**Product**
An industrial three-needle flatbed cover stitch sewing machine for lap seams in denim. We sell the head. The table, motor, belt, pedal and thread stand come from others.

**Who needs it**
Jeans and workwear factories that want three strong parallel rows and a covered top face in one pass.

**Sewing**
- Three rows, 9.6 mm between the outer two; needle system 128 GS, size 125
- Seven threads: one per needle, one under each row, one cover thread on top
- 4,000 stitches a minute through a shift, with oiling at most once a shift
- 45 N of cloth resistance on the needles together
- Stitch length adjustable from 2.5 to 3.2 mm
- Foot pressure adjustable from 35 to 65 N
- Seams 3.5 mm thick slide under the raised foot
- Each thread's tension set by hand; all seven freed when the foot lifts
- Rethreading without tools

**Size**
- At least 170 mm, under the arm, from the middle needle to the column and anything fixed to it
- At most 520 mm long, 230 mm deep and 380 mm high, covers shut
- At most 30 kg

**Fits with**
- A flat table top
- A 10 mm V belt (section Z), with 1.2 N m available at our pulley
- A pedal chain that lifts the foot; a stamp on the pedal pulls it with 300 N

**Safety and cleanliness**
- Guards to ISO 10821
- No oil on cloth or belt

**Business**
- 300 a year
- Middle price: cost matters, but a head that skips stitches won't sell
- We are a sewing machine works with general machining, grinding, sheet metal and assembly. Foundries, forges, moulders, spring makers, heat treaters and platers are within reach.

# The design

**What the speed does to the loads**

The cloth asks for 45 N at the needles. The speed asks for more. I design for 4,500 rpm, so that 4,000 isn't the edge. An 8 mm needle bar 169 mm long weighs 66 g. With a stroke of 32.5 mm it accelerates at 2,850 m/s² at 4,000 rpm, and that takes 190 N for the bar alone. So every sewing motion is driven both ways, and the large swinging parts are aluminium where they can be.

**One shaft, and where it lies**

Five motions are needed under the cloth: stitch feed, feed lift, looper swing, looper avoidance and looper thread take-up. Only two are needed above it, for the needles and the cover thread. A main shaft in the arm would need a second shaft in the bed and a timed belt or gears between them. I put the main shaft in the bed, where its eccentrics work directly, and send two rods up the column.

The shaft is 14 mm and hollow. It ends at a coupling, and a separate crankshaft carries on through the column, because crank webs of 42 mm can't pass 20 mm bushing seats. The crankshaft goes in from the right through a 46 mm bore, which a bushing housing then closes. Pulley and handwheel are one turned iron piece, which saves length and a second hub.

**Getting 32.5 mm at the needles**

The points must rise above the cover thread, which lies about 10 mm over the plate, and go deep enough to form loops. They run from 12 mm above the plate to 20 mm below it. A 13 mm crank moves an upright rod, and a rocking lever with arms of 110 and 136 mm turns that into the stroke: 26.3 × 136/110 = 32.5 mm. Bevel gears and a second crank in the head would also do it, but they add gears to cut, set and oil. Crank and lever turn about crossed axes, so the rod has a ball joint at its top. Its lower end is a split plain bearing with a little side room between the webs.

The lever is milled from 7075 plate and pressed on its shaft. Rod and cap are phosphor bronze and run straight on the hardened crank pin.

**Loopers that go round the needles**

All three loopers stand on one rocker, so they share one timing. An eccentric of 4 mm throw drives it through arms of 22 and 34 mm. The rod joins the rocker 27 mm above its pivot and the points are about 50.7 mm above it: 8 × 34/22 × 50.7/27 = 23 mm of travel. A second eccentric, 0.8 mm on a 21 mm arm, rocks the whole group and moves the points 1.6 × 50.7/21 = 3.9 mm fore and aft. They pass behind the needles one way and in front the other. Each looper carries a needle guard in one piece with it.

**Feed and stitch length**

Stitch length is set in a curved slot on the feed rocker's arm, not on the eccentric. The eccentric moves 2 mm in all. With a 44 mm feed arm and an effective lever of 24.2 to 43.8 mm, the dog travels 3.6 to 2.0 mm. The price is that the left shield comes off to reach the nut. The dog rises 1 mm above the plate, and a screw sets its height.

**Carrying the cover thread across**

The thread has to go from a guide on the right to beyond the left needle, about 35 mm. The upright shaft in the head swings only 28°. A hook fixed to it at 38 mm, its distance from the middle needle, would cover 18 mm. So the spreader gets its own post, and a 34 mm lever drives a 13.5 mm arm on it. That multiplies the swing to about 73°, or 41 mm in a straight line at the blade's 34.4 mm radius. The blade is 1 mm thick and the rocker shaft 12 mm, to keep the train light and stiff.

**Foot and pedal**

The presser spring has 1.6 mm wire, a 10.2 mm mean diameter and 15 coils, so its rate is 4.0 N/mm. Compressed 13.1 mm, it gives 53 N. Six turns of the regulator either way give 29 to 77 N.

The pedal lever turns 15° and lifts the foot 6 mm through a 23 mm arm. The sole is hinged and may hang tilted, which costs 1.1 mm. A 20 mm arm would lift it only 5.2 mm, and with the dog 1 mm over the plate that leaves 3.1 mm, too little for a 3.5 mm seam. A stamp on the pedal must not reach the foot, so the stop pin works in the pedal lever itself: 300 × 110/47 = 700 N on the 6 mm pin, 4.1 mm from the casting, or about 135 MPa in bending. The lever sees about 90 MPa where its stop arm leaves the hub.

**Seven tensions that open together**

Each thread runs between two discs under a spring and a knob. Seven separate release levers would need seven adjustments. I use one sliding plate behind the tension support, with a headed stud for each pair of discs. The pedal lever slides it 2.5 mm, and the heads wedge the discs about 0.6 mm apart. On the head the cover thread runs through a plain eye. A second pair of discs there would stay shut when the foot lifts.

**Oil without a pump**

A dipper on the rod's cap reaches 37 mm below the shaft axis, and the oil stands 25 mm below it, so it dips 12 mm. It splashes the column. Pockets lead oil to the crankshaft bushings, and the hollow shaft takes it to the left bushing and three eccentrics. A groove in the pulley bushing catches oil before it reaches the belt. Cork gaskets, O-rings and sealant close most of the rest. The head is oiled by hand.

The belt hood has two screws of its own, in blind holes beside the oil chamber. On the rear oil cover's screws, a belt change would mean draining the oil. A hood that costs an oil change gets left off, and the belt can then catch fingers.

**Making 300 a year**

The frame is grey iron, sand-cast on cores: stiff, and heavy enough to quiet the shaking. Draft, machining stock and openings for the cores shape it. A weldment would need many joints round the bearing walls, and die-casting tools don't pay at this volume. Bores that share a shaft are made in one set-up. The two deep covers are sand-cast aluminium.

Flat levers and links are cut by laser, then drilled and reamed in jigs, so I keep each to one thickness. Levers that need setting are slit clamps; most fixed timings use dog-point screws in drilled spots. Loopers, spreader, dog and foot have shapes that suit investment casting, and are then hardened. Sheet parts are laser-cut and folded. Tension knobs and spring shields are acetal, moulded at 2,100 a year. Needles, standard screws and pins, spherical bearings, O-rings, sight glass and rubber isolators are bought.

**Putting it together**

Isolators and bushings go in first. Looper and feed groups are built on the bench and lowered into the bed, and the shafts are pushed through them. Then come the spreader's rod with its eccentric, the crankshaft through it, housing, handwheel, needle rod, the spreader's link in the head and the needle lever. Lifter, spreader, plates, needles, presser parts and foot follow, then timing. Covers, guards and tensions close the head.

**Check against the brief**

- Rows: met, 2 × 4.8 = 9.6 mm. Needles: met, 2 mm seats for 128 GS, size 125. Threads: met, 3 + 3 + 1 = 7.
- 4,000 a minute through a shift, oiled once: to be tested. There is no pump, and the open bays and head may want more oil. If so, wicks or a pump must be added.
- Stitch length: met on dog travel, 2.0 to 3.6 mm for 2.5 to 3.2; to be confirmed in cloth.
- Foot pressure: met, 29 to 77 N for 35 to 65.
- Thick seams: met for height, not for the room above. With the needles up the dog stands 1 mm high, which leaves 5 mm under a level sole and 6 − 1 − 1.1 = 3.9 mm under a tilted one. The 2.5 mm sole then stands 9 − 6 − 2.5 = 0.5 mm under the spreader's blade, which runs 9 mm over the plate; that gap is to be checked. Toe up by the 7.5° its stop allows, the sole is 23 × sin 7.5° = 3.0 mm higher there and strikes the blade, so the stop or the blade's height must change before release.
- Tensions: met for hand setting. The release is to be tested with thread for all seven. Whether the cover thread runs steadily to the spreader from its plain eye has to be tested too.
- Rethreading: not shown yet. A sprung cover in the cloth plate lifts out by a finger slot, but the looper eyes stay about 5 mm or more to its left, under the throat plate. Reaching them is to be tried.
- Room: met, 211 mm at the plate and 192 mm at the thread guard's upper tip, for 170.
- Size: met, about 463 × 204 × 339 mm, for 520 × 230 × 380.
- Mass: estimated 26.8 kg, to be weighed.
- Drive: the cloth takes 45 × 13 × 136/110 = 0.72 N m at most. With friction I estimate 1.17 N m of the 1.2; to be tested, with a thin margin. The friction has to be worked out bearing by bearing first.
- Table and belt: met, with four isolators and a section Z groove.
- Pedal stamp: met, 135 MPa in a pin that breaks at about 400 or more, and 90 in a lever that yields at about 340. The chain has to lean back at least 13 mm to pass the cloth plate's rear edge.
- Guards: belt, needle bar, fingers and eyes are covered; ISO 10821 is to be assessed. The front shield opens on running loopers; a switch to stop them isn't in the model yet.
- Oil on cloth or belt: to be tested. If the hand-oiled needle bar drips, it needs a wiper.
- Price: not costed.

Some weak spots stay open. The crank has no counterweight, so the isolators take the shaking; a counterweight has to be sized. At 4,500 rpm the spreader may overswing about 2°, which leaves the thread only 0.2 mm beside a needle, so its train must get stiffer or lighter. The looper cross arm's screws have the least margin and need checking after run-in; their grip must be calculated before that. Nothing holds the front shield open: it needs a catch.

design.py (build123d, millimetres) builds the pieces and their assembly, and ends with product, the parts list, where each made piece names the folder of its shop programs. Part 1 of 4:

FILE: design.py
"""Three-needle flatbed cover stitch machine. x runs along the bed, the cloth is fed toward +y, and the middle needle stands at x = y = 0."""
from collections import defaultdict, namedtuple
from contextlib import contextmanager
from functools import cache
from math import acos, asin, atan2, cos, degrees, dist, radians, sin, sqrt

from build123d import *


# Frame
BED_LEFT, BED_FRONT, BED_REAR, FLOOR = -84, -62, 96, 6
SEAT, TABLE, PLATE = 73, 80, 3  # machined top of the bed, top of the cloth plate, its thickness
HEAD_FACE, HEAD_LOW, HEAD_TOP = -26, 150, 266
BAND, PANEL, BACK = -27, -20, 54  # raised front of head and column, sunk front of the arm, rear face
COLUMN_RIGHT, REAR_PAD, CROWN_X, CROWN_Z, CROWN_R = 300, 62, 188, 246, 6  # the top cover lies right of CROWN_X, on CROWN_Z
FRONT_LINE = [(-61, -4), (BAND, HEAD_LOW), (BAND, 216), (-16, 277)]  # y, z of the leaning front
LEFT_WALL, MID_WALL, COLUMN_WALL, WALL, BAY_WALL = -46, 50, 211, 16, -17  # bearing walls, and the front of the reservoir
DRAFT, STOCK, SHEET = 1, 3, 1.5
CORK, GASKET = 1.2, 1  # a gasket as cut, and as its screws squeeze it
PLAY, GAP, END_PLAY = 0.04, 0.2, 0.12  # off every running shaft; beside every link; along the looper rocker's stud
ISOLATOR, ISOLATORS = 15, [(-38, -18), (-38, 86), (218, 84), (268, -78)]  # height and places of the rubber feet; all heights below count from the frame's base

# Shafts: (y, z) along the bed, (x, z) across it, (x, y) upright
MAIN, AVOID, FEED, SPREAD = (24, 50), (4, 18), (76, 18), (63, 213)
LEVER, CROSS, ROCKER, LIFTER, RELEASE = (150, 216), (150, 22), (2, 18), (20, 175), (272, 185)
NEEDLE, PRESSER, UPRIGHT = (0, 0), (0, 20), (0, 38)
MAIN_D, OIL_BORE, SHAFT_D, BAR_D, PIVOT_D, BALL_D = 14, 5, 10, 8, 8, 14
BALL_SEAT, STEEL_FIT, IRON_FIT = 13.96, 0.03, 0.01  # press fits of the spherical bearings (ISO 12240-1), and off the holes of the m6 dowels (ISO 2338)
PRESS = 0.025  # on ground pins that are pressed into reamed holes
LEVER_FIT, ALLOY_FIT = 0.04, 0.02  # press fits in aluminium: off the needle lever's bore, and off the holes of the link pins
SPREAD_D, SPREAD_SEAT, UPRIGHT_BUSH = 12, 16, 50  # the spreader shaft and the seats of its bushings; length of the bushing that steadies the upright shaft's foot
LINK_PIN, PIN_LENGTH, HOLDER_LINK, HOLDER_BUSH = 4, 12, 4, 10  # the holder link's hardened dowels (ISO 8734) and its thickness; the seat of the holder's bushing
SMALL_PIN = 2  # the pins that hinge the foot and keep the long thread guides from turning
O_RING, GROOVE = (7.5, 1.5), 2  # bore and cord of the rings on the shafts that lie under oil, width of their grooves
BUSH, HUB, EYE, ARM, LINK = 18, 9, 7, 8, 6  # bushing length, radii of hubs and eyes, thickness of arms and links

# Linkages
CRANK_X, THROW, PIN_D, ROD, LEVER_FRONT, LEVER_TAIL, NEEDLE_LINK = 259.5, 13, 12, 168, 136, 110, 20
LIFT_THROW, AVOID_THROW, DRIVE_THROW, SMALL_CAM, LARGE_CAM, CAM_WIDTH = 1, 0.8, 4, 20, 25, 15
LOOPER_STRAP, CROSS_ARM, DRIVE_ARM, LOOPER_ROD, ROCKER_BALL, ROCKER_TOP = 28, 22, 34, 148.5, 27, 38
ROCKER_FRONT, ROCKER_BACK, ROCKER_WIDTH, LOOPER_D = -28.1, -12.1, 16, 3
STRAP, AVOID_ARM, STITCH_LINK, STITCH_ARM, FEED_ARM = 32, 21, 52, 30, 44
STITCH_RANGE = [-6, 16.5]  # degrees of the stitch link in its slot, for stitches of about 3.6 to 2 mm
SPREADER_ROD, SEGMENT, SPREADER_ARM, SPREADER_LINK, UPRIGHT_ARM = 163.5, 20, 19, 25, 16
SPREADER_POST, POST_SEAT, SPREADER_LEVER, LEVER_SET, HOLDER_ARM = (21, 25), 14, 34, 14, 13.5
CRANK_LEAD = 180 + degrees(atan2(LEVER[1] - MAIN[1], -MAIN[0]))  # this and the other leads: degrees over the needles' highest point
LOOPER_LEAD, AVOID_LEAD, LIFT_LEAD, STITCH_LEAD, SPREADER_LEAD, COUPLING_LEAD, TAKE_UP_LEAD = 270, 6.5, 90, -90, 45, 90, 35
AVOID_LEFT, FEED_LEFT, CROSS_REAR, LIFTER_REAR, RELEASE_REAR = LEFT_WALL - 1, -67, BED_REAR - 1, 109.4, 103.3  # ends of the rock shafts
STITCH_ARM_X, LIFTER_ARM_Y, LIFTER_LEVER_Y, HANDWHEEL_X, HANDWHEEL_SCREWS = -66, 32.4, 95.1, COLUMN_RIGHT + 8.1, 6  # faces of the hubs on their shafts; from the handwheel's to its screws
ROCKER_SPOT, STITCH_SPOT, CROSS_SPOT, LIFTER_ARM_SPOT, LIFTER_LEVER_SPOT, RELEASE_SPOT = 45, 90, 270, 315, 270, 180  # degrees from each arm to its spot screw
SHAFT_LEFT, STITCH_X, LIFT_X, AVOID_X, TAKE_UP_X, LOOPER_X, COUPLING_X, SPREADER_X = -68, -51.7, -4.1, 12.1, 41, 124.5, 155, 243.4  # along the main shaft
TRACK, SPOT = 3.3, 11  # from an eccentric's face to its oil hole and to its spot screw
DOG_POINT, HANDWHEEL_THREAD = {4: (2.5, 2, 4), 6: (4, 3, 7)}, 6  # spot screws (ISO 4028): diameter and length of the point, length of the thread; size of the handwheel's two screws
SLIT, LUG, CLAMP_SCREW, FLAT = 2, (15.5, -7, 5), 11.5, 1  # split clamps: slit, end and sides of the lug, place of the screw; depth of a shaft's flat
POSE = -50  # degrees of the handwheel from the needles' highest point

# Sewing parts
GAUGE, STAGGER, DOG_WINDOW = 4.8, 4, (-9, 12)
NEEDLES = [(k * GAUGE, -k * STAGGER) for k in (-1, 0, 1)]
ROWS = [(k * GAUGE, *span) for k in range(-2, 3) for span in ([(-13, 19)] if abs(k) == 2 else [(-13, DOG_WINDOW[0]), (DOG_WINDOW[1], 19)])]  # x, y0, y1 of the dog's teeth
DOG_TOP, TOOTH, ROW = 81, 1.5, 2.2
DOG_BASE, DOG_UNDER, DOG_SCREW = 76.2, 74.4, (15.5, 65)  # heights at full lift
DOG_SETTING = 0.8  # up and down from there
NEEDLE_DROP, NEEDLE_OUT, NEEDLE_SEAT, BAR_LENGTH = 119.9, 33, 6, 169  # clamp pin to needle point, needle below and in its head
LOOPER_SHANK, LOOPER_RISE = 8, 0.7  # each looper stands so much higher than its left neighbour, as the rocker leans when they take their loops
BLADE_Z, BLADE, BLADE_R, HOOK_AT, FINGER_AT = 89, 1, 34.4, 231, 14.5  # the spreader's underside, thickness and inner edge, the angle of its notch, and of its finger behind that
COVER_EYE = (25.7, -12.8, 90.4)  # where the cover thread leaves its guide
FOOT_HINGE, FOOT_ROCK, FOOT_SEAT, FOOT_SCREW = (11, 6), [-2.4, 7.5], 11, 18  # y, z of the sole's pin; degrees of its toe; heights of the bar's end and screw
BRACKET_Z, GUIDE_Z, LIFTER_ARM, LIFTER_SWING, LIFTER_STOP, LIFTER_PINS = 174, 178.1, 23, 15, 47, [(-14, 8.8), (14, 8.8)]

# Tensions and fittings on the front: (x, z)
SUPPORT_Y, SUPPORT, SLANT = -48, 4, -63
TENSION_ROWS = [((186, 282), 31, 4), ((289, 157), 37, 3)]  # first post, pitch, count
SUPPORT_SCREWS, LEAD_INS, EYELET_TURN = [(216, 186), (256, 160)], [(193, 299), (296, 174)], -72
RELEASE_STUD, RELEASE_TRAVEL, RELEASE_CRANK, RELEASE_PIN = (15.6, 5), 2.5, 9, (128, 41)  # down the slant and across it from each post; the pin on the lifter lever
GUARD_Y, GUARD_SCREWS = -63, [(233, 122), (233, 81)]
COVER_POST, EYELET_POST, ARM_POST, SHIELD_POST, NIPPER = (15, 199), (27, 192), (95, 213), (24, 157), (2, 166)
GAUGE_AT, WIRE_AT, LEVER_EYELET, EYELET_D = (86, 25), (152, 16), 36, 5
SPACER, ARM_EYELET_TURN = 12, 100
GUIDE_PIN, GUARD_PIN, ARM_PIN = 24, (9, -2), 7  # length of the guides' pins; their places from the eyelet guard's screw and along the arm eyelet
DRAIN = (190, 10)  # in the rear of the reservoir
OIL_STEP, PULLEY_BUSH, OIL_FEED, OIL_CATCH = 72, -10, -3.5, 4  # height of the step that gathers oil in the column; from the housing's seat to its bushing, oil hole and catch groove
LEVER_BOSS, OILERS = 7, [(LEVER[0], 29.5), (LEVER[0] - LEVER_FRONT, 7.2)]  # length of the needle lever's hub; oil holes over its bushings and its link
HINGE, HINGE_PIN, KNOB_AT, LEAF_SCREWS = (-65, 24), 3, (18, 67), [(-50, 9), (-3, 9)]

# Screw patterns
HEAD_SCREWS, HEAD_PLUGS = [(25, 251), (74.5, 220), (-4, 159)], [(-8, 187), (18, 216)]  # y, z
LEFT_SCREWS, BELT_SCREWS = [(36, 20), (-23, 20)], [(-28, 35), (-28, 75)]  # y, z
CAST_OFF_SCREWS, SPRING_SCREWS, BAY_EYELET = [(TAKE_UP_X, y) for y in (44, 52)], [(68, -54), (77, -54)], (70, 66)  # the eyelet's place is x, z
BRACKET_SCREWS, BRACKET_PINS = [(169, 16), (201, 22)], [(180, 6), (218, 9)]  # x, z of the holes for attachments in the front of the bed
TOP_SCREWS = [(x, y) for x in (200, 290) for y in (-8, 43)]
REAR_SCREWS = [(x, z) for x in (236, 294) for z in (10, 90)]
HOOD_SCREWS = [(294, z) for z in (24, 76)]  # x, z; they pass through the rear cover into blind holes, clear of the oil
PLATE_SCREWS = [(-37, -15), (-48, -38), (194, -23), (194, 62)]
LID_SCREWS = [(x, y) for x in (76, 128, 180) for y in (-12.5, 91)]
BRIDGE_SCREWS = [(-38, 45), (56, -9), (56, 45)]
THROAT_SCREWS, COVER_SCREW, GUARD_SCREW = [(-10.5, 26.5), (10.5, 26.5)], (92, 17), (0, -11)
TAKE_UP_POST, FINGER_POST = (11, -9), (-19, -16)
TOP_OPENING, REAR_OPENING, LID_OPENING = (205, 285, -12, 45), (242, 287, 16, 84), (70, 186, -8, 86)

# Bent sheets: the (y, z) line of one face
FOLDS = {"Left shield": [(0, 10), (0, 71), (4.5, 75.5)], "Belt guard": [(-20, SHEET), (-36, SHEET), (-36, 45)], "Belt hood": [(67.5, 4), (67.5, 98), (-34, 98)],
         "Lead-in guide": [(0, -6), (0, 7.5), (-12, 12), (-12, 28)], "Tension eyelet": [(0, -24), (0, 13), (-10, 19), (-10, 33)],
         "Eyelet guard": [(-13, 39), (-13, -9.5), (0, -9.5), (0, 5)], "Needle bar guard": [(-6, PLATE), (-26.5, PLATE), (-26.5, 47), (14, 47)],
         "Frame eyelet": [(0, -6), (0, 7), (-4, 13), (-4, 28)], "Cast-off plate": [(6.5, -25), (6.5, 0), (-6.5, 0), (-6.5, -25)],
         "Spreader guide": [(PANEL + 10, COVER_EYE[2] + SHEET), (PANEL, COVER_EYE[2] + SHEET), (PANEL, SHIELD_POST[1] + 6)],
         "Cover spring": [(-58, -0.6), (-48.5, -0.6), (-48.5, -12), (-42, -12), (-42, 2.6)]}
LEAF, LEAF_BEND, LEAF_PRELOAD = 0.6, 2, 6.5  # the cover's spring: its thickness, the radius of its bends in thicknesses, degrees by which it opens when free
CURL, SHIELD_KNUCKLES, LEAF_KNUCKLES = 280, [(-75.5, -68), (-58, -32), (5, 16)], [(BED_LEFT, -76), (-31.5, -6), (16.5, 25)]

PITCH = {3: 0.5, 4: 0.7, 5: 0.8, 6: 1, 8: 1.25, 12: 1, 14: 1, 16: 1.5, 20: 1}
X, Y, Z = Vector(1, 0, 0), Vector(0, 1, 0), Vector(0, 0, 1)


def polar(centre, r, angle):
    return centre[0] + r * cos(radians(angle)), centre[1] + r * sin(radians(angle))


def heading(a, b):
    return degrees(atan2(b[1] - a[1], b[0] - a[0]))


def meet(a, ra, b, rb, side):
    """The pin of two links that turn about a and b, left (1) or right (-1) of the line a-b."""
    d = dist(a, b)
    return polar(a, ra, heading(a, b) + side * degrees(acos((ra**2 + d**2 - rb**2) / (2 * ra * d))))


def xy(z, at=(0, 0), angle=0):
    return Pos(*at, z) * Rot(Z=angle)


def yz(x, at=(0, 0), angle=0):
    return Plane.YZ.location * xy(x, at, angle)


def xz(y, at=(0, 0), angle=0):
    return Plane.XZ.location * xy(-y, at, angle)


def on_front(x, z):
    """A place on the leaning front of the frame, its z pointing outward."""
    (y0, z0), (y1, z1) = next(pair for pair in zip(FRONT_LINE, FRONT_LINE[1:]) if pair[1][1] > z)
    return Pos(x, y0 + (y1 - y0) * (z - z0) / (z1 - z0), z) * Rot(X=heading((y0, z0), (y1, z1)))


def on_slant(origin, down, across):
    return polar(polar(origin, down, SLANT), across, SLANT + 90)


FLIP, ON_EDGE = Rot(X=180), Rot(X=-90)
TENSIONS = [polar(first, pitch * k, SLANT) for first, pitch, count in TENSION_ROWS for k in range(count)]
RELEASE_STUDS = [on_slant(post, *RELEASE_STUD) for post in TENSIONS]
RELEASE_ANGLE = SLANT + 82  # of the release crank at rest
GUIDE_PINS = [(EYELET_POST[0] + GUARD_PIN[0], EYELET_POST[1] + GUARD_PIN[1]), polar(ARM_POST, ARM_PIN, ARM_EYELET_TURN)]
HOUSING_SCREWS = [polar((0, 0), 28, angle) for angle in (50, 180, 310)]  # uneven, so that the housing fits only with its oil pocket on top
COLUMN_PLUG, OIL_HOLE = on_front(255, 36), Pos(50, 12, 267.1) * Rot(DRAFT, -3, 0)
KEY_HOLE = Pos(233.1, SPREAD[0] + CLAMP_SCREW, 232.55) * Rot(X=-DRAFT)  # over the segment lever's clamp
HEAD_CROWN = Pos(0, MAIN[0], HEAD_TOP) * Rot(X=DRAFT) * Pos(0, -MAIN[0])  # the front half of the head's top

# Holes. kind: drill, sunk (countersunk), seat (counterbored), ream or tap. A set screw's hole has the depth at which it meets its shaft; a spot screw goes on into the shaft.
Bore = namedtuple("Bore", "kind d at along depth tip spot", defaults=[None, False])


def bores(kind, d, depth, place, points=((0, 0),)):
    """Holes that go down into the xy plane of a place."""
    return [Bore(kind, d, (place * Pos(*p)).position, -Plane(place).z_dir, depth) for p in points]


def set_hole(centre, way, shaft, reach, size=4, spot=False):
    """A set screw's hole, which enters at reach from the centre of a shaft."""
    tip = reach - shaft / 2
    return [Bore("tap", size, Vector(centre) + way * reach, -way, tip + 3 * PITCH[size], tip, spot)]


def radial(d, depth, r, *places):
    """Holes toward the z axis, from a radius. places: (z, angle)."""
    return [Bore("drill", d, Vector(*polar((0, 0), r, angle), z), -Vector(polar((0, 0), 1, angle)), depth) for z, angle in places]


def spots(*places, d=MAIN_D, size=4):
    return radial(DOG_POINT[size][0], DOG_POINT[size][1] + GAP, d / 2, *places)


def drilled(builder, *patterns):
    """The piece with its holes. It keeps them as .bores, and its shape before drilling as .blank."""
    holes, cutters = [h for pattern in patterns for h in pattern], []
    for h in holes:
        mouth = Plane(h.at - h.along * 0.5, z_dir=h.along)
        cutters.append(Solid.make_cylinder(h.d / 2, h.depth + 0.5, mouth))
        if h.kind == "tap":
            cutters.append(Solid.make_cylinder((h.d - PITCH[h.d]) / 2, h.depth + 0.5 + 2 * PITCH[h.d], mouth))
        if h.kind == "sunk":
            head = 2.1 * int(h.d)
            cutters.append(Solid.make_cone(head / 2 + 0.5, h.d / 4, head / 2 + 0.5 - h.d / 4, mouth))
    part = Part(builder.part.cut(*cutters).solids()) if holes else builder.part
    part.blank, part.bores = builder.part, holes
    return part


def outline(*corners):
    """A polygon as a face; a corner (x, y, r) is rounded."""
    with BuildSketch() as shape:
        Polygon(*[c[:2] for c in corners], align=None)
        for x, y, *r in corners:
            if r:
                fillet(shape.vertices().sort_by_distance((x, y, 0))[0], r[0])
    face = shape.face()
    return face if face.normal_at().Z > 0 else -face


def oblong(x0, x1, y0, y1, r=0):
    return outline(*[(x, y, r) if r else (x, y) for x, y in ((x0, y0), (x1, y0), (x1, y1), (x0, y1))])


def disc(at, r):
    return Pos(*at) * Face(Wire.make_circle(r))


def web(a, ra, b, rb):
    """Two eyes and the tangents between them."""
    lean = degrees(acos((ra - rb) / dist(a, b)))
    up, down = heading(a, b) + lean, heading(a, b) - lean
    with BuildSketch() as shape:
        add([disc(a, ra), disc(b, rb), outline(polar(a, ra, up), polar(a, ra, down), polar(b, rb, down), polar(b, rb, up))])
    return shape.face()


def arc_slot(centre, r, start, end, width):
    with BuildSketch() as shape:
        SlotArc(Edge.make_circle(r, start_angle=start, end_angle=end), width)
    return Pos(*centre) * shape.face()


def slab(face, place, amount, mode=Mode.ADD, taper=0):
    """Extrudes an outline from a place, in the open part."""
    extrude(place * face, amount, dir=Plane(place).z_dir, mode=mode, taper=taper)


def turned(*corners):
    """Revolves a half section (r, z) about z, in the open part."""
    revolve(Plane.XZ * outline(*corners), Axis.Z)


def folded(line, thickness, x0, x1, radius=1):
    """Sheet from x0 to x1 along a line (y, z), left of which it lies, in the open part. radius: inside the bends, in thicknesses."""
    turns = [(heading(b, c) - heading(a, b) + 180) % 360 - 180 for a, b, c in zip(line, line[1:], line[2:])]
    ways = [heading(a, b) + 90 for a, b in zip(line, line[1:])]
    other = [polar(p, thickness / cos(radians(t / 2)), w + t / 2) for p, w, t in zip(line, [ways[0], *ways], [0, *turns, 0])]
    near = [line[0], *[(*p, thickness * (radius + (t > 0))) for p, t in zip(line[1:], turns)], line[-1]]
    far = [other[0], *[(*p, thickness * (radius + (t < 0))) for p, t in zip(other[1:], turns)], other[-1]]
    slab(outline(*near, *far[::-1]), yz(x0), x1 - x0)


def drawn(face, front, rear):
    """Adds an outline (x, z) with draft to both sides of the frame's parting, which runs through the main shaft."""
    slab(face, xz(MAIN[0]), MAIN[0] - front, taper=DRAFT)
    slab(mirror(face, Plane.XZ, mode=Mode.PRIVATE).face(), xz(MAIN[0]) * FLIP, rear - MAIN[0], taper=DRAFT)


def on_back(x0, x1, z0, z1, y, r):
    """Adds a drafted block behind the rear face."""
    slab(oblong(x0, x1, -z1, -z0, r), xz(BACK - 6) * FLIP, y - BACK + 6, taper=DRAFT)


# ---------------------------------------------------------------- Frame and covers
def head_outline():
    return outline((BAND, HEAD_LOW, 5), (17, HEAD_LOW, 15), (35, 165, 12), (56, 168, 15), (73, 190, 30), (84, 229, 5), (57, 237, 5), (BACK, 264, 7), (-18.5, 264, 7), (BAND, 216, 60))


def head_opening():
    return outline((-13, 166, 4), (20, 166, 4), (31, 173, 8), (53, 175, 8), (66, 195, 8), (69, 224, 4), (47, 231, 4), (47, 244, 4), (-13, 244, 4))


@cache
def frame_body():
    """The outside of the casting."""
    left, low, right = HEAD_FACE - STOCK, -STOCK - 1, COLUMN_RIGHT + STOCK
    with BuildPart() as body:
        drawn(outline((left, HEAD_LOW), (36, HEAD_LOW, 8), (38, 187.5, 10), (120, 186, 500), (216, 177, 32), (COLUMN_WALL, SEAT), (COLUMN_WALL, low), (right, low),
                      (right, CROWN_Z + STOCK), (CROWN_X + STOCK, CROWN_Z + STOCK), (CROWN_X + STOCK, 271), (120, 271, 1500), (25, HEAD_TOP, 200), (left, HEAD_TOP)), -65, BACK)
        slab(outline(*FRONT_LINE, (-90, 277), (-90, low)), yz(-40), 350, Mode.SUBTRACT)
        ridges = body.edges().filter_by(lambda e: e.bounding_box().min.Z > HEAD_TOP - 2 and e.bounding_box().size.X > 1)
        fillet(ridges.filter_by_position(Axis.Y, -30, 0), 3)
        fillet(ridges.filter_by_position(Axis.Y, BACK - 1, BACK + 1), 8)
        slab(outline((14, 140), (6, 170, 60), (14, 237, 14), (120, 240, 500), (244, 218, 10), (244, 156, 8), (100, 140)), xz(PANEL), 12, Mode.SUBTRACT, taper=-15)
        slab(head_outline() & oblong(MAIN[0], 90, 160, 262), yz(left), 31)
        on_back(-2, 36, 163, 233, 88, 8)  # spreader arm and lifter
        on_back(212, 263, 194, 233, 87, 8)  # segment lever
        on_back(229.5, 302.5, 3, 97, REAR_PAD + 2, 6)  # crank chamber
        drawn(oblong(BED_LEFT - STOCK, 226, low, SEAT - 2), BED_FRONT, BED_REAR)
        drawn(oblong(BED_LEFT - STOCK, 201, SEAT - 10, SEAT + STOCK), BED_FRONT, BED_REAR)
        slab(outline((222, -50), (224, -62, 20), (262, -96, 30), (292, -92, 16), (292, -50)), xy(low + 2), 19)
        slab(outline((-50, 17), (-100, 17), (-100, 14)), yz(220), 80, Mode.SUBTRACT)
        for at, y in [(p, SUPPORT_Y) for p in SUPPORT_SCREWS] + [(p, GUARD_Y) for p in GUARD_SCREWS]:
            slab(disc(at, 8), xz(PANEL + 1), PANEL + 3 - y, taper=DRAFT * 2)
    return body.part

@cache
def frame_rooms():
    # the cored rooms of head, arm, column and reservoir
    with BuildPart() as rooms:
        slab(outline((20, 191), (50, 193), (120, 192), (222, 183, 38), (218, 85), (COLUMN_WALL + WALL, OIL_STEP), (COLUMN_WALL + WALL, FLOOR, 4), (293, FLOOR, 4), (293, 239, 4), (179, 239), (179, 264, 4), (120, 264), (36, 259, 4), (36, 241), (20, 241)), xz(48), 100)
        slab(outline((-50, 0), (-14, 150), (-13, 270), (-60, 270), (-60, 0)), yz(0), 300, Mode.SUBTRACT)
        slab(head_opening(), yz(HEAD_FACE - 10), 31)
        slab(oblong(-13.5, 48.5, 165, 245, 3), yz(HEAD_FACE + 7), 49)
        slab(oblong(4, 30, 186, 226, 4), xz(79), 40)
        slab(oblong(228, 248, 199, 227, 3), xz(82), 47)
        slab(oblong(228, 262, 199, 227, 3), xz(50), 15)
        slab(oblong(*REAR_OPENING, 6), xz(70), 30)
        slab(oblong(*TOP_OPENING, 6), xy(230), 30)
        slab(outline((MID_WALL + WALL, -8, 3), (184, -8, 3), (184, -41, 3), (COLUMN_WALL, -41, 3), (COLUMN_WALL, 86, 3), (MID_WALL + WALL, 86, 3)), xy(FLOOR), 58)
        slab(oblong(*LID_OPENING, 4), xy(50), 35)
        slab(oblong(2, 42, FLOOR + 1, 29, 4), yz(205), 30)  # oil passes between the crank chamber and the reservoir
        slab(oblong(218.5, 232, MAIN[0] - 6, MAIN[0] + 6, 2), xy(OIL_STEP), 14)  # gathers the oil that runs down the column
        for at, r, y, length in [(LEVER, 16, 50, 44.5), (LIFTER, 10.5, 82, 48.5), (CROSS, 12, -3, 10), (CROSS, 12, 88, 8)]:
            slab(disc(at, r), xz(y), length, Mode.SUBTRACT)
        slab(disc(SPREAD, 11), yz(21), 12, Mode.SUBTRACT)
    return rooms.part


@cache
def frame_bays():
    # the open bays of the bed, round its bearing walls
    with BuildPart() as bays:
        slab(outline((BED_LEFT + 8, -54, 4), (176, -54, 4), (176, BAY_WALL, 4), (MID_WALL, BAY_WALL), (MID_WALL, 89, 4), (BED_LEFT + 8, 89, 4)), xy(FLOOR), 80)
        slab(outline((-95, 30), (MID_WALL, 30), (MID_WALL, 86), (-95, 86)), xz(100), 154)
        slab(outline((-76, 20), (25, 20), (60, 42, 20), (232, 42), (232, SEAT - 1), (222, SEAT - 1), (222, 86), (-95, 86), (-95, 30), (-76, 30)), xz(-49), 20)
        slab(outline((LEFT_WALL, BED_REAR + 5), (LEFT_WALL, -29), (-56, -29, 3), (-56, -46, 3), (LEFT_WALL + WALL, -46, 3), (LEFT_WALL + WALL, BED_REAR + 5)), xy(0), 90, Mode.SUBTRACT)
        slab(web(GAUGE_AT, 14, (GAUGE_AT[0], 0), 14), xz(-10), 55, Mode.SUBTRACT)
    return bays.part


# Milled faces of the frame: x0, x1, y0, y1, z0, z1 of what is cut away
FRAME_CUTS = {"base": (-100, 310, -110, 110, -10, 0), "bed end": (-100, BED_LEFT, -70, 105, -10, 90), "head": (-40, HEAD_FACE, -35, 90, 140, 275),
              "seat": (-60, 202, -70, 105, SEAT, SEAT + 6), "right": (COLUMN_RIGHT, 310, -70, 70, -10, 100),
              "rear": (229, 310, REAR_PAD, 70, 0, 100)}
EYELET_SLOT = (LEVER_EYELET + 0.5, LEVER[1] - 15.5, LEVER[1] + 14, 7)  # x, z0, z1, width
HOUSING_D = 46


def eyelet_slot():
    x, z0, z1, width = EYELET_SLOT
    return web((x, z0), width / 2, (x, z1), width / 2)


@cache
def make_frame():
    with BuildPart() as frame:
        add(frame_body())
        add([frame_rooms(), frame_bays()], mode=Mode.SUBTRACT)
        for x0, x1, y0, y1, z0, z1 in FRAME_CUTS.values():
            slab(oblong(x0, x1, y0, y1), xy(z0), z1 - z0, Mode.SUBTRACT)
        for at, y in [(p, SUPPORT_Y) for p in SUPPORT_SCREWS] + [(p, GUARD_Y) for p in GUARD_SCREWS]:
            slab(disc(at, 8), xz(y), 5, Mode.SUBTRACT)
        slab(outline((CROWN_X, 280), (CROWN_X, CROWN_Z, CROWN_R), (310, CROWN_Z), (310, 280)), xz(60), 90, Mode.SUBTRACT)
        slab(eyelet_slot(), xz(-12), 12, Mode.SUBTRACT)
        slab(disc(MAIN, HOUSING_D / 2), yz(291), 10, Mode.SUBTRACT)
    tap = lambda d, depth, place, *points: bores("tap", d, depth, place, points)
    ream = lambda d, depth, place, *points: bores("ream", d, depth, place, points)
    from_left, from_rear, from_below = lambda x: yz(x) * Rot(Y=180), lambda y: xz(y) * Rot(Y=180), xy(HEAD_LOW - 1) * Rot(Y=180)
    over = lambda *points: [(-a, b) for a, b in points]  # the same places, seen from the other side
    return drilled(
        frame,
        ream(20, 114, from_left(LEFT_WALL), *over(MAIN)), ream(20, 18, yz(COLUMN_WALL + WALL), MAIN), ream(14, 151.5, from_left(BED_LEFT), *over(AVOID, FEED)),
        ream(14, 115, from_rear(BED_REAR), *over(CROSS)), ream(20, 49.5, from_rear(BACK), *over(LEVER)), ream(14, 55.5, from_rear(88), *over(LIFTER)),
        ream(SPREAD_SEAT, 53, yz(263), SPREAD), ream(SPREAD_SEAT, 19, yz(39), SPREAD),
        ream(12, 118, from_below, NEEDLE), ream(12, 17, from_below, PRESSER), ream(14, 118, from_below, UPRIGHT), ream(SHAFT_D, POST_SEAT + 3, from_below, *over(SPREADER_POST)), ream(SHAFT_D, BACK - BAND + 1, from_rear(BACK), *over(RELEASE)),
        ream(4 - IRON_FIT, 6, from_rear(88), (-LIFTER[0] - LIFTER_PINS[0][0], LIFTER[1] + LIFTER_PINS[0][1])), ream(6 - IRON_FIT, 10, from_rear(88), (-LIFTER[0], LIFTER[1] + LIFTER_STOP)),
        tap(12, 23, xy(HEAD_TOP), PRESSER), tap(4, 9, HEAD_CROWN, GUARD_SCREW), tap(6, 8, OIL_HOLE, (0, 0)), tap(4, 9, xy(271), (LEVER[0], -(ARM + LEVER_BOSS) / 2), OILERS[0]),
        bores("drill", 3.3, 46, xy(271), OILERS[:1]), tap(4, 8, xy(HEAD_TOP), OILERS[1]), bores("drill", 3.3, 23, xy(HEAD_TOP), OILERS[1:]),
        bores("drill", 5, 22, Pos(72, MAIN[0], 73) * Rot(Y=45)),  # leads the splashed oil to the middle bushing
        bores("drill", 4, 13.5, Pos(221, MAIN[0], OIL_STEP) * Rot(Y=9)),  # and to the crankshaft's left bushing
        bores("drill", 2.6, 12, xy(HEAD_TOP), [TAKE_UP_POST]), set_hole((*TAKE_UP_POST, 259), -Y, 2.5, 10.5, 3),
        bores("drill", 3.1, 22, from_below, over(FINGER_POST)), set_hole((*FINGER_POST, 155), -Y, 3, FINGER_POST[1] - BAND), tap(6, 11.5, Rot(Y=180), *over(*ISOLATORS)),
        tap(4, 12.5, from_left(HEAD_FACE), *over(*HEAD_SCREWS)), tap(6, 9, from_left(BED_LEFT), *over(*LEFT_SCREWS)), tap(4, 6, xz(BAY_WALL), BAY_EYELET),
        tap(4, 8, yz(COLUMN_RIGHT), *[(MAIN[0] + y, MAIN[1] + z) for y, z in HOUSING_SCREWS]), tap(4, 10, yz(COLUMN_RIGHT), *BELT_SCREWS),
        tap(4, 11, xy(CROWN_Z), *TOP_SCREWS), tap(4, 8, from_rear(REAR_PAD), *over(*REAR_SCREWS, *HOOD_SCREWS)), tap(4, 14, xy(SEAT), *PLATE_SCREWS, *LID_SCREWS, *BRIDGE_SCREWS),
        tap(4, 9, xz(SUPPORT_Y), *SUPPORT_SCREWS), tap(4, 9, xz(GUARD_Y), *GUARD_SCREWS), tap(4, 8, xz(PANEL), EYELET_POST, ARM_POST, COVER_POST), tap(4, 12, xz(PANEL), SHIELD_POST),
        tap(4, 9, xz(BAND), NIPPER), tap(6, 9, xz(BED_FRONT), *LEAF_SCREWS), tap(4, 10, xz(BED_FRONT), WIRE_AT), tap(5, 9, xz(BED_FRONT), *BRACKET_SCREWS), bores("drill", 3, 6, xz(BED_FRONT), BRACKET_PINS),
        tap(16, 12, xz(BED_FRONT), GAUGE_AT), bores("drill", 10, 56, xz(BED_FRONT), [GAUGE_AT]), tap(20, 14, COLUMN_PLUG, (0, 0)),
        tap(6, 11, from_rear(BED_REAR), *over(DRAIN)), tap(5, 7, KEY_HOLE, (0, 0)), bores("drill", SMALL_PIN, 8, xz(PANEL), GUIDE_PINS))


HEAD_LEAN = yz(-48, (0, 208)) * Rot(X=-6) * Rot(Y=180)  # the outer face of the head cover
COVER_SEAT, TOP_SEAT, TOP_HEIGHT, TOP_BEVEL, TOP_PLUG = -40.5, 262, 22, 3.5, (222, 16)
HEAD_JOINT, TOP_JOINT = yz(HEAD_FACE - GASKET) * Rot(Y=180), xy(CROWN_Z + GASKET)


def head_pocket(stock=0):
    with BuildPart() as pocket:
        slab(head_opening().mirror(Plane.YZ), HEAD_JOINT * Pos(Z=-stock), 30, taper=3)
        split(bisect_by=Plane(HEAD_LEAN).offset(-5), keep=Keep.BOTTOM)
        fillet(pocket.faces().sort_by(Axis.X)[0].edges(), 2)
    return pocket.part


@cache
def make_head_cover(stock=0):
    with BuildPart() as cover:
        slab(head_outline().mirror(Plane.YZ), HEAD_JOINT * Pos(Z=-stock), 30 + stock, taper=1.5)
        split(bisect_by=Plane(HEAD_LEAN), keep=Keep.BOTTOM)
        fillet(cover.faces().sort_by(Axis.X)[0].edges(), 3)
        add(head_pocket(stock), mode=Mode.SUBTRACT)
    screws, above = [(-y, z) for y, z in HEAD_SCREWS], 14
    return drilled(cover, bores("seat", 8.5, above, yz(COVER_SEAT - above) * Rot(Y=180), screws), bores("drill", 4.5, 15, yz(COVER_SEAT) * Rot(Y=180), screws),
                   bores("tap", 14, 6, HEAD_LEAN, [(-y, z - 208) for y, z in HEAD_PLUGS]))


def top_outline(left=CROWN_X + 0.5):
    return oblong(left, COLUMN_RIGHT + 1, -21.5, BACK, 4)


def top_pocket(stock=0):
    with BuildPart() as pocket:
        slab(oblong(*TOP_OPENING, 6), TOP_JOINT * Pos(Z=-stock), TOP_HEIGHT - 6 + stock, taper=3)
        fillet(pocket.faces().sort_by(Axis.Z)[-1].edges(), 3)
    return pocket.part


@cache
def make_top_cover(stock=0):
    top = CROWN_Z + GASKET + TOP_HEIGHT
    with BuildPart() as cover:
        loft([TOP_JOINT * top_outline(), xy(top) * oblong(CROWN_X + 1.5, COLUMN_RIGHT - 2, -17.5, BACK - 2, 4)])
        fillet(cover.faces().sort_by(Axis.Z)[-1].edges(), 3)
        if stock:
            slab(top_outline(), TOP_JOINT, -stock)
        else:
            slab(outline((CROWN_X, 0), (CROWN_X + TOP_BEVEL, 0), (CROWN_X, TOP_BEVEL)), TOP_JOINT * xz(60), 90, Mode.SUBTRACT)
        add(top_pocket(stock), mode=Mode.SUBTRACT)
    return drilled(cover, bores("seat", 9, top - TOP_SEAT, xy(top), TOP_SCREWS), bores("drill", 4.5, 16, xy(TOP_SEAT), TOP_SCREWS), bores("tap", 20, 7, xy(top), [TOP_PLUG]))


def plate(shape, thickness, cut=(), *holes):
    """A flat piece on z = 0, less its cut-outs, with its drilled holes."""
    with BuildPart() as flat:
        slab(shape, xy(0), thickness)
        for opening in cut:
            slab(opening, xy(0), thickness, Mode.SUBTRACT)
    return drilled(flat, *holes)


def joined(*faces, blend=0):
    """One outline from several, its inside corners rounded to a blend."""
    with BuildSketch() as shape:
        add(list(faces))
        inside = lambda v: sum(shape.face().is_inside(polar((v.X, v.Y), 0.1, 15 * k + 4)) for k in range(24)) > 13
        if blend:
            fillet(shape.vertices().filter_by(inside), blend)
    return shape.face()


def clear(points, d=4.5):
    return [disc(at, d / 2) for at in points]


def pin_hole(at):
    return disc(at, (SMALL_PIN + GAP) / 2)


def lid_outline():
    return outline((63, -21, 3), (184, -21, 3), (184, -30, 3), (200, -30, 3), (200, 99, 3), (63, 99, 3))


def rear_outline():
    return oblong(230, COLUMN_RIGHT, 4, 96, 6)


@cache
def make_head_gasket():
    return plate(head_outline(), CORK, [head_opening(), *clear(HEAD_SCREWS)])


@cache
def make_top_gasket():
    return plate(top_outline(CROWN_X + CROWN_R), CORK, [oblong(*TOP_OPENING, 6), *clear(TOP_SCREWS)])


@cache
def make_rear_gasket():
    return plate(rear_outline(), CORK, [oblong(*REAR_OPENING, 6), *clear(REAR_SCREWS + HOOD_SCREWS)])


@cache
def make_rear_cover():
    return plate(rear_outline(), PLATE, clear(REAR_SCREWS + HOOD_SCREWS))


@cache
def make_lid_gasket():
    return plate(lid_outline(), CORK, [oblong(*LID_OPENING, 4), *clear(LID_SCREWS + PLATE_SCREWS[2:])])


@cache
def make_reservoir_lid():  # its tab carries the front right corner of the cloth plate's cover
    tab = oblong(SLIDE[1] - 4, SLIDE[1] + 8, LEDGE, 0, 2)
    return plate(joined(lid_outline(), tab, blend=2), PLATE, clear(PLATE_SCREWS[2:]), bores("sunk", 4.5, 4, xy(PLATE), LID_SCREWS), bores("tap", 3, 4, xy(PLATE), [COVER_SCREW]))


@cache
def make_throat_support():  # it carries the left edge of the cloth plate's cover, and is open under it, over the loopers and their take-up
    window = [(19, LEDGE, 2), (19, -17, 2), (-12.5, -17, 2), (-12.5, 23, 2), (19, 23, 2), (19, 35, 3), (MID_WALL, 35, 3), (MID_WALL, -26, 2)]
    shape = outline((-55, LEDGE, 4), *window, (62, -26, 4), (62, 58, 4), (-46, 58, 4), (-46, -22, 6), (-55, -30, 4))
    return plate(shape, 4, clear(PLATE_SCREWS[:2]), bores("sunk", 4.5, 5, xy(4), BRIDGE_SCREWS), bores("sunk", 3.4, 5, xy(4), CAST_OFF_SCREWS), bores("tap", 3, 5, xy(4), THROAT_SCREWS))


THROAT, SLIDE = (-15, 15, -20, 31), (15.4, 112, -42, 33)  # x0, x1, y0, y1 of the throat plate and the cloth plate's cover
LEDGE = SLIDE[2] - 3  # front edge of what the cover lies on
SPRING_X = sum(x for x, _ in SPRING_SCREWS) / 2


@cache
def make_cloth_plate():
    shape = outline((-80, -64, 14), (209, -64, 3), (209, 105, 6), (-80, 105, 10))
    notch = oblong(SPRING_X - 5, SPRING_X + 5, SLIDE[2] - 1.5, SLIDE[2] + 2, 0.5)
    opening = joined(notch, *[oblong(x0 - 0.4, x1 + 0.4 + 1 * (x0 < 0), y0 - 0.4, y1 + 0.4, 1) for x0, x1, y0, y1 in (THROAT, SLIDE)])
    return plate(shape, PLATE, [opening], bores("sunk", 4.5, 4, xy(PLATE), PLATE_SCREWS), bores("sunk", 3.4, 4, xy(PLATE), SPRING_SCREWS))


@cache
def make_cloth_plate_cover():
    """It lifts out by its finger slot. Its hole sits on the head of a screw, against which the spring presses it."""
    return plate(oblong(*SLIDE, 1), PLATE, [web((91, -31), 6.5, (101, -31), 6.5), *clear([(COVER_SCREW[0], COVER_SCREW[1] + 0.15)], 6), *clear([(29, -36)], 3.4)])


@cache
def make_cover_spring():
    with BuildPart() as spring:
        folded(FOLDS["Cover spring"], LEAF, SPRING_X - 8, SPRING_X + 8, LEAF_BEND)
        for side in (-1, 1):
            slab(outline(*[(SPRING_X + side * x, z) for x, z in [(8, -10), (4, -2), (4, 3), (8, 3)]]), xz(SLIDE[2] + 1), 2, Mode.SUBTRACT)
        for hole in clear(SPRING_SCREWS, 3.4):
            slab(hole, xy(-1), 2, Mode.SUBTRACT)
    return drilled(spring)


@cache
def make_throat_plate():
    """The needle slots open into one cross slot, which leaves two stitch tongues between them."""
    slots = [oblong(x - ROW / 2 - 0.3, x + ROW / 2 + 0.3, y0 - 2.7, y1 + 2, 0.5) for x, y0, y1 in ROWS]
    comb = joined(*[web((x, y), 1.1, (x, 6), 1.1) for x, y in NEEDLES], oblong(-GAUGE, GAUGE, 5.4, 7.1))
    return plate(oblong(*THROAT, 1), PLATE, [*slots, comb], bores("sunk", 3.4, 4, xy(PLATE), THROAT_SCREWS))


@cache
def make_left_shield():
    """Its x runs toward the front of the machine."""
    with BuildPart() as shield:
        folded(FOLDS["Left shield"], SHEET, -112, -BED_FRONT)
        slab(outline((-BED_FRONT, 10), (-BED_FRONT, 80), (14, 80), (14, 68, 2), (6, 68, 2), (6, 80), (-99, 80), (-99, 64, 4), (-113, 44, 22), (-99, 27, 6), (-99, 10, 4)), xz(10), 20, Mode.INTERSECT)
        for hole in clear([(-y, z) for y, z in LEFT_SCREWS], 6.6):
            slab(hole, xz(1), 4, Mode.SUBTRACT)
    return drilled(shield)


def hinge_leaf(shape, knuckles, bore, holes, way):
    """A sheet that stands on the front of the bed, with knuckles curled forward at its lower (way 1) or upper edge. The origin lies on the pin."""
    r = bore / 2
    with BuildPart() as leaf:
        slab(shape, xz(r + SHEET), SHEET)
        for x0, x1 in knuckles:
            slab(oblong(x0, x1, *sorted((0, 5 * way))), xz(r + SHEET), SHEET)
            revolve(xy(0) * oblong(x0, x1, r, r + SHEET), Axis((0, 0, 0), X * -way), CURL)
        for hole in holes:
            slab(hole, xz(5), 5, Mode.SUBTRACT)
    return drilled(leaf)


@cache
def make_front_shield():
    shape = outline((BED_LEFT, 4), (25, 4), (27, 24, 20), (52, 31, 25), (66, 27, 8), (72, 16, 2), (90, 16, 2), (90, 52.5, 2), (BED_LEFT, 52.5, 2))
    return hinge_leaf(shape, SHIELD_KNUCKLES, HINGE_PIN + 0.2, clear([(KNOB_AT[0], KNOB_AT[1] - HINGE[1])], 5.5), 1)


@cache
def make_hinge_leaf():
    shape = outline((BED_LEFT, -4), (BED_LEFT, -23, 8), (25, -23, 2), (25, -4))
    return hinge_leaf(shape, LEAF_KNUCKLES, HINGE_PIN, clear([(x, z - HINGE[1]) for x, z in LEAF_SCREWS], 6.6), -1)


@cache
def make_thread_guard():
    edge = [(211, 72, 14), (212.5, 100, 60), (209, 162, 30), (192, 180)]
    shape = outline((197, 62), (247, 71, 4), (249, 92, 10), (240, 104, 10), (246, 121, 10), (226, 152, 20), (213, 179, 12), (199, 186, 4), *edge[::-1])
    with BuildPart() as guard:
        slab(shape, xy(0), PLATE)
        slab(shape & outline((190, 58), (203, 62), (214.5, 70, 17), (216, 100, 60), (212.5, 164, 33), (192, 186), (180, 186)), xy(-13.5), 13.5)
    return drilled(guard, bores("drill", 4.5, 4, xy(PLATE), GUARD_SCREWS))


@cache
def make_belt_guard():
    """Its x runs down the column and its z along the main shaft."""
    with BuildPart() as guard:
        folded(FOLDS["Belt guard"], SHEET, -92, -24)
        for hole in clear([(-z, y) for y, z in BELT_SCREWS]):
            slab(hole, xy(-1), 4, Mode.SUBTRACT)
    return drilled(guard)

@cache
def make_belt_hood():  # over and behind the pulley, on screws of its own, so that the rear cover stays shut when it comes off
    with BuildPart() as hood:
        folded(FOLDS["Belt hood"], SHEET, COLUMN_RIGHT - 12, COLUMN_RIGHT + 45)
        for z0, z1 in ((0, 16), (84, 99)):  # leaves the heads of the rear cover's screws free
            slab(oblong(COLUMN_RIGHT - 13, COLUMN_RIGHT + 1, z0, z1), xz(70), 110, Mode.SUBTRACT)
        for hole in clear(HOOD_SCREWS):
            slab(hole, xz(70), 5, Mode.SUBTRACT)
    return drilled(hood)


@cache
def make_name_plate():
    return plate(outline((-48, -7.5), (0, -13, 300), (48, -7.5), (48, 7.5), (0, 13, 300), (-48, 7.5)), 1)


@cache
def make_style_plate():
    return plate(oblong(-16, 16, -22, 22, 3), 1)


# ---------------------------------------------------------------- Turned pieces
def spun(corners, *holes, threads=(), slot=None):
    """A piece turned about z. threads: (d, z0, z1) outside; slot: (width, z of its floor, z of its top) for a screwdriver."""
    with BuildPart() as piece:
        turned(*corners)
        half = piece.part
        if slot:
            slab(oblong(-20, 20, -slot[0] / 2, slot[0] / 2), xy(slot[1]), slot[2] - slot[1], Mode.SUBTRACT)
    part = drilled(piece, *holes)
    part.blank, part.threads, part.slot = half, threads, slot
    return part


def sleeve(inside, outside, length, c=0.5):
    """The half section of a rod or tube with chamfered ends."""
    r, R = inside / 2, outside / 2
    return [(r, 0), (R - c, 0), (R, c), (R, length - c), (R - c, length), (r, length)]


def stud(d, z, length):
    """The half section of a thread that points down from a shoulder at z, with its relief."""
    root, relief = d / 2 - 0.7 * PITCH[d], 2 * PITCH[d]
    return [(0, z - length), (root, z - length), (d / 2, z - length + d / 2 - root), (d / 2, z - relief), (root, z - relief), (root, z)]


def recess(r, root, z, width):
    """The half section of a groove in a bore, from the top down."""
    return [(r, z + width / 2), (root, z + width / 2), (root, z - width / 2), (r, z - width / 2)]


def bushing(inside, outside, *holes, lead_in=0, length=BUSH, groove=()):  # drawn with the bore that it has once it is pressed in and reamed in line
    *section, (r, top) = sleeve(inside, outside + 0.04, length)
    return spun([*section, (r + 0.35 * lead_in, top), *[(r, top - lead_in)] * bool(lead_in), *groove], *holes)


def shaft(d, length, *holes, rings=(), bore=0):
    """rings: where the grooves of its O-rings begin."""
    r, root, section = (d - PLAY) / 2, O_RING[0] / 2, sleeve(bore, d - PLAY, length)
    part = spun([*section[:3], *[p for z in rings for p in ((r, z), (root, z), (root, z + GROOVE), (r, z + GROOVE))], *section[3:]], *holes)
    part.rings = rings
    return part


def pivot_screw(shoulder, stock=0):
    """A shoulder screw that seats on z = 0 and carries a link above it."""
    r, top = (PIVOT_D - PLAY) / 2 + stock, shoulder + 3
    return spun([*stud(5, 0, 7), (r - 0.3, 0), (r, 0.3), (r, shoulder), (5.5, shoulder), (5.5, top - 0.5), (5, top), (0, top)], threads=[(5, -7, -1.6)], slot=(1.5, top - 1.5, top))


STITCH_PIN, STITCH_SLOT, NECK = 12, 5.7, 6


@cache
def make_stitch_stud():
    """It seats on z = 0. The flats of its neck key it in the stitch arm's slot."""
    r, shoulder, flat = (STITCH_PIN - PLAY) / 2, LINK + 2 * GAP, (STITCH_SLOT - GAP) / 2
    with BuildPart() as pin:
        turned(*stud(5, -NECK, 9), (4, -NECK), (4, 0), (r - 0.3, 0), (r, 0.3), (r, shoulder), (7.5, shoulder), (7.5, shoulder + 2), (7, shoulder + 2.5), (0, shoulder + 2.5))
        blank = pin.part
        for side in (-1, 1):
            slab(oblong(side * flat, side * 5, -5, 5), xy(-NECK), NECK, Mode.SUBTRACT)
    part = drilled(pin)
    part.blank, part.threads = blank, [(5, -NECK - 9, -NECK - 1.6)]
    return part


def plug(d, head, thread):
    return spun([*stud(d, 0, thread), (head / 2, 0), (head / 2, 2), (head / 2 - 1, 3), (0, 3)], threads=[(d, -thread, -2 * PITCH[d])], slot=(2, 1, 3))


def eccentric(d, throw):
    """The main shaft passes on its -x side and feeds it with oil, and its strap runs at z = 0 to 6.4."""
    with BuildPart() as cam:
        turned(*sleeve(0, d - PLAY, CAM_WIDTH))
    return drilled(cam, bores("ream", MAIN_D, CAM_WIDTH + 1, xy(CAM_WIDTH), [(-throw, 0)]), set_hole((-throw, 0, SPOT), X, MAIN_D - PLAY, d / 2 + throw, spot=True),
                   radial(2, d / 2 + throw - 6, d / 2, (TRACK, 0)))


@cache
def make_main_shaft():
    """Its bore takes oil from the middle bushing and passes it to the left bushing and three eccentrics. The spots fix the timing."""
    cams = [(x - SHAFT_LEFT, way, lead) for x, way, lead in [(STITCH_X, -1, STITCH_LEAD), (LIFT_X, -1, LIFT_LEAD), (AVOID_X, 1, AVOID_LEAD), (LOOPER_X, 1, LOOPER_LEAD)]]
    journals = [(x + WALL / 2 - SHAFT_LEFT, 0) for x in (LEFT_WALL, MID_WALL)]
    return shaft(MAIN_D, 238, bores("tap", 6, 9, FLIP), radial(2, 6, MAIN_D / 2, *journals, *[(z + way * TRACK, lead) for z, way, lead in cams[:3]]),
                 spots(*[(z + way * SPOT, lead) for z, way, lead in cams], (COUPLING_X + COUPLING_SCREWS[0] - SHAFT_LEFT, COUPLING_LEAD)), bore=OIL_BORE)


@cache
def make_spreader_shaft():
    """The spreader arm's screw bears on the flat at its end."""
    blank = shaft(SPREAD_D, 252)
    with BuildPart() as rod:
        add(blank)
        slab(oblong(-5, 5, -SPREAD_D, FLAT - SPREAD_D / 2), xy(0), ARM - 0.5, Mode.SUBTRACT)
    part = drilled(rod)
    part.blank, part.rings = blank, ()
    return part


@cache
def make_pulley_bushing():
    """Its groove catches the oil before it reaches the belt, and drains it into the housing."""
    feed, catch = OIL_FEED - PULLEY_BUSH, OIL_CATCH - PULLEY_BUSH
    return bushing(MAIN_D, 20, radial(3, 4, 10, (feed, 90), (catch, 270)), groove=recess(MAIN_D / 2, MAIN_D / 2 + 1, catch, 2))


COUPLING_SCREWS, POST_END = (7, 23), BLADE_Z + BLADE + ARM + GAP / 2
POST_LENGTH = round(HEAD_LOW + POST_SEAT - POST_END)
make_main_bushing = cache(lambda: bushing(MAIN_D, 20, radial(3, 4, 10, (BUSH / 2, 90))))
make_shaft_bushing = cache(lambda: bushing(SHAFT_D, 14, lead_in=1.5))  # the lead-in takes an O-ring
make_bar_bushing = cache(lambda: bushing(BAR_D, 12))
make_spreader_bushing = cache(lambda: bushing(SPREAD_D, SPREAD_SEAT))
make_upright_bushing = cache(lambda: bushing(SHAFT_D, 14, length=UPRIGHT_BUSH))
make_holder_bushing = cache(lambda: bushing(PIVOT_D, HOLDER_BUSH, length=ARM))
make_avoid_shaft = cache(lambda: shaft(SHAFT_D, 114, spots((ROCKER[0] - AVOID_LEFT, ROCKER_SPOT), d=SHAFT_D), rings=[107]))
make_feed_shaft = cache(lambda: shaft(SHAFT_D, 134, spots((STITCH_ARM_X + ARM / 2 - FEED_LEFT, STITCH_SPOT), d=SHAFT_D), rings=[127]))
make_cross_shaft = cache(lambda: shaft(SHAFT_D, 123, spots((CROSS_REAR - MAIN[0], CROSS_SPOT), d=SHAFT_D), rings=[6, 111]))
make_release_shaft = cache(lambda: shaft(SHAFT_D, 136.5, spots((RELEASE_REAR - BAND + GAP + LINK / 2, RELEASE_SPOT), d=SHAFT_D)))
make_upright_shaft = cache(lambda: shaft(SHAFT_D, 160, bores("tap", 6, 10, xy(160))))
make_spreader_post = cache(lambda: shaft(SHAFT_D + PLAY + PRESS, POST_LENGTH, bores("tap", 5, 8.5, xy(POST_LENGTH))))
make_lifter_shaft = cache(lambda: shaft(SHAFT_D, 85, spots((LIFTER_REAR - LIFTER_ARM_Y + ARM / 2, LIFTER_ARM_SPOT - 180), (LIFTER_REAR - LIFTER_LEVER_Y + LINK / 2, LIFTER_LEVER_SPOT), d=SHAFT_D)))
make_feed_pin = cache(lambda: shaft(PIVOT_D, 25))
make_presser_bar = cache(lambda: shaft(BAR_D, 165, bores("tap", 4, BAR_D + 1, yz(-BAR_D / 2) * Rot(Y=180), [(0, FOOT_SCREW - FOOT_SEAT)])))
make_needle_bar = cache(lambda: shaft(BAR_D, BAR_LENGTH, bores("tap", 4, 10, xy(BAR_LENGTH))))
make_pivot_screw = cache(lambda stock=0: pivot_screw(LINK + 2 * GAP, stock))
make_rocker_stud = cache(lambda stock=0: pivot_screw(BUSH + END_PLAY, stock))
make_holder_stud = cache(lambda stock=0: pivot_screw(ARM + GAP, stock))
make_small_plug = cache(lambda: plug(14, 19, 6))
make_large_plug = cache(lambda: plug(20, 27, 8))
make_feed_eccentric = cache(lambda stock=0: eccentric(SMALL_CAM + 2 * stock, LIFT_THROW))
make_avoid_eccentric = cache(lambda stock=0: eccentric(SMALL_CAM + 2 * stock, AVOID_THROW))
make_drive_eccentric = cache(lambda stock=0: eccentric(LARGE_CAM + 2 * stock, DRIVE_THROW))
make_spacer = cache(lambda: spun(sleeve(4.5, 8, SPACER, 0.3)))
make_collar = cache(lambda: spun(sleeve(SHAFT_D, 2 * HUB, LINK), set_hole((0, 0, LINK / 2), X, SHAFT_D - PLAY, HUB)))
make_coupling = cache(lambda: spun(sleeve(MAIN_D, 24, 30), *[set_hole((0, 0, z), way, MAIN_D - PLAY, 12, spot=way == X) for z in COUPLING_SCREWS for way in (X, Y)]))
CRANK_ENDS, CRANK_SHOULDER, WEB_D, WEB, CRANK_GAP, PIN_FILLET = (-89, 100), 30.4, 42, 9, 11, 0.8


@cache
def make_crankshaft(stock=0):
    """Its origin lies in the middle of the crank, and the pin toward +x."""
    r, inner, outer, (low, high) = (MAIN_D - PLAY) / 2 + stock, CRANK_GAP / 2, CRANK_GAP / 2 + WEB, CRANK_ENDS
    with BuildPart() as crank:
        turned((0, low), (r - 0.5, low), (r, low + 0.5), (r, -outer), (WEB_D / 2, -outer), (WEB_D / 2, outer), (10, outer), (10, CRANK_SHOULDER), (r, CRANK_SHOULDER), (r, high - 0.5), (r - 0.5, high), (0, high))
        blank = crank.part
        slab(disc((0, 0), WEB_D) - disc((THROW, 0), (PIN_D - PLAY) / 2), xy(-inner), CRANK_GAP, Mode.SUBTRACT)
        fillet(crank.edges().filter_by(GeomType.CIRCLE).filter_by(lambda e: e.arc_center.X > 1), PIN_FILLET)
    part = drilled(crank, spots((COUPLING_X + COUPLING_SCREWS[1] - CRANK_X, COUPLING_LEAD - CRANK_LEAD), (SPREADER_X - SPOT - CRANK_X, SPREADER_LEAD - CRANK_LEAD)),
                   spots((HANDWHEEL_X + HANDWHEEL_SCREWS - CRANK_X, 0), size=HANDWHEEL_THREAD))
    part.blank = blank
    return part


LEVER_HEAD = BACK + ARM / 2  # from the needle lever's front face to the head of its shaft


@cache
def make_lever_shaft(stock=0):
    """It is pressed into the needle lever, and drawn out by the thread in its head."""
    r, top = (MAIN_D - PLAY) / 2 + stock, LEVER_HEAD + 2
    return spun([(0, -LEVER_BOSS), (r - 0.5, -LEVER_BOSS), (r, 0.9 - LEVER_BOSS), (r, LEVER_HEAD), (9.5, LEVER_HEAD), (9.5, top - 0.5), (9, top), (0, top)], bores("tap", 8, 12, xy(top)))


@cache
def make_bushing_housing():
    """The pocket in its inner face takes splashed oil to the bushing, and the hole under it leads back what the recess gathers."""
    r, inner = HOUSING_D / 2 - PLAY / 2, xy(-9) * FLIP
    return spun([(10, -9), (r - 0.5, -9), (r, -8.5), (r, 0), (34, 0), (34, 3.5), (33.5, 4), (18, 4), (17, 7), (10, 7), *recess(10, 15, OIL_CATCH, 3)], bores("drill", 4.5, 5, xy(4), HOUSING_SCREWS),
                bores("drill", 6, 7, inner, [(0, -17)]), radial(3, 14, r, (OIL_FEED, 90)), bores("drill", 4, 12, inner, [(0, 13.5)]))
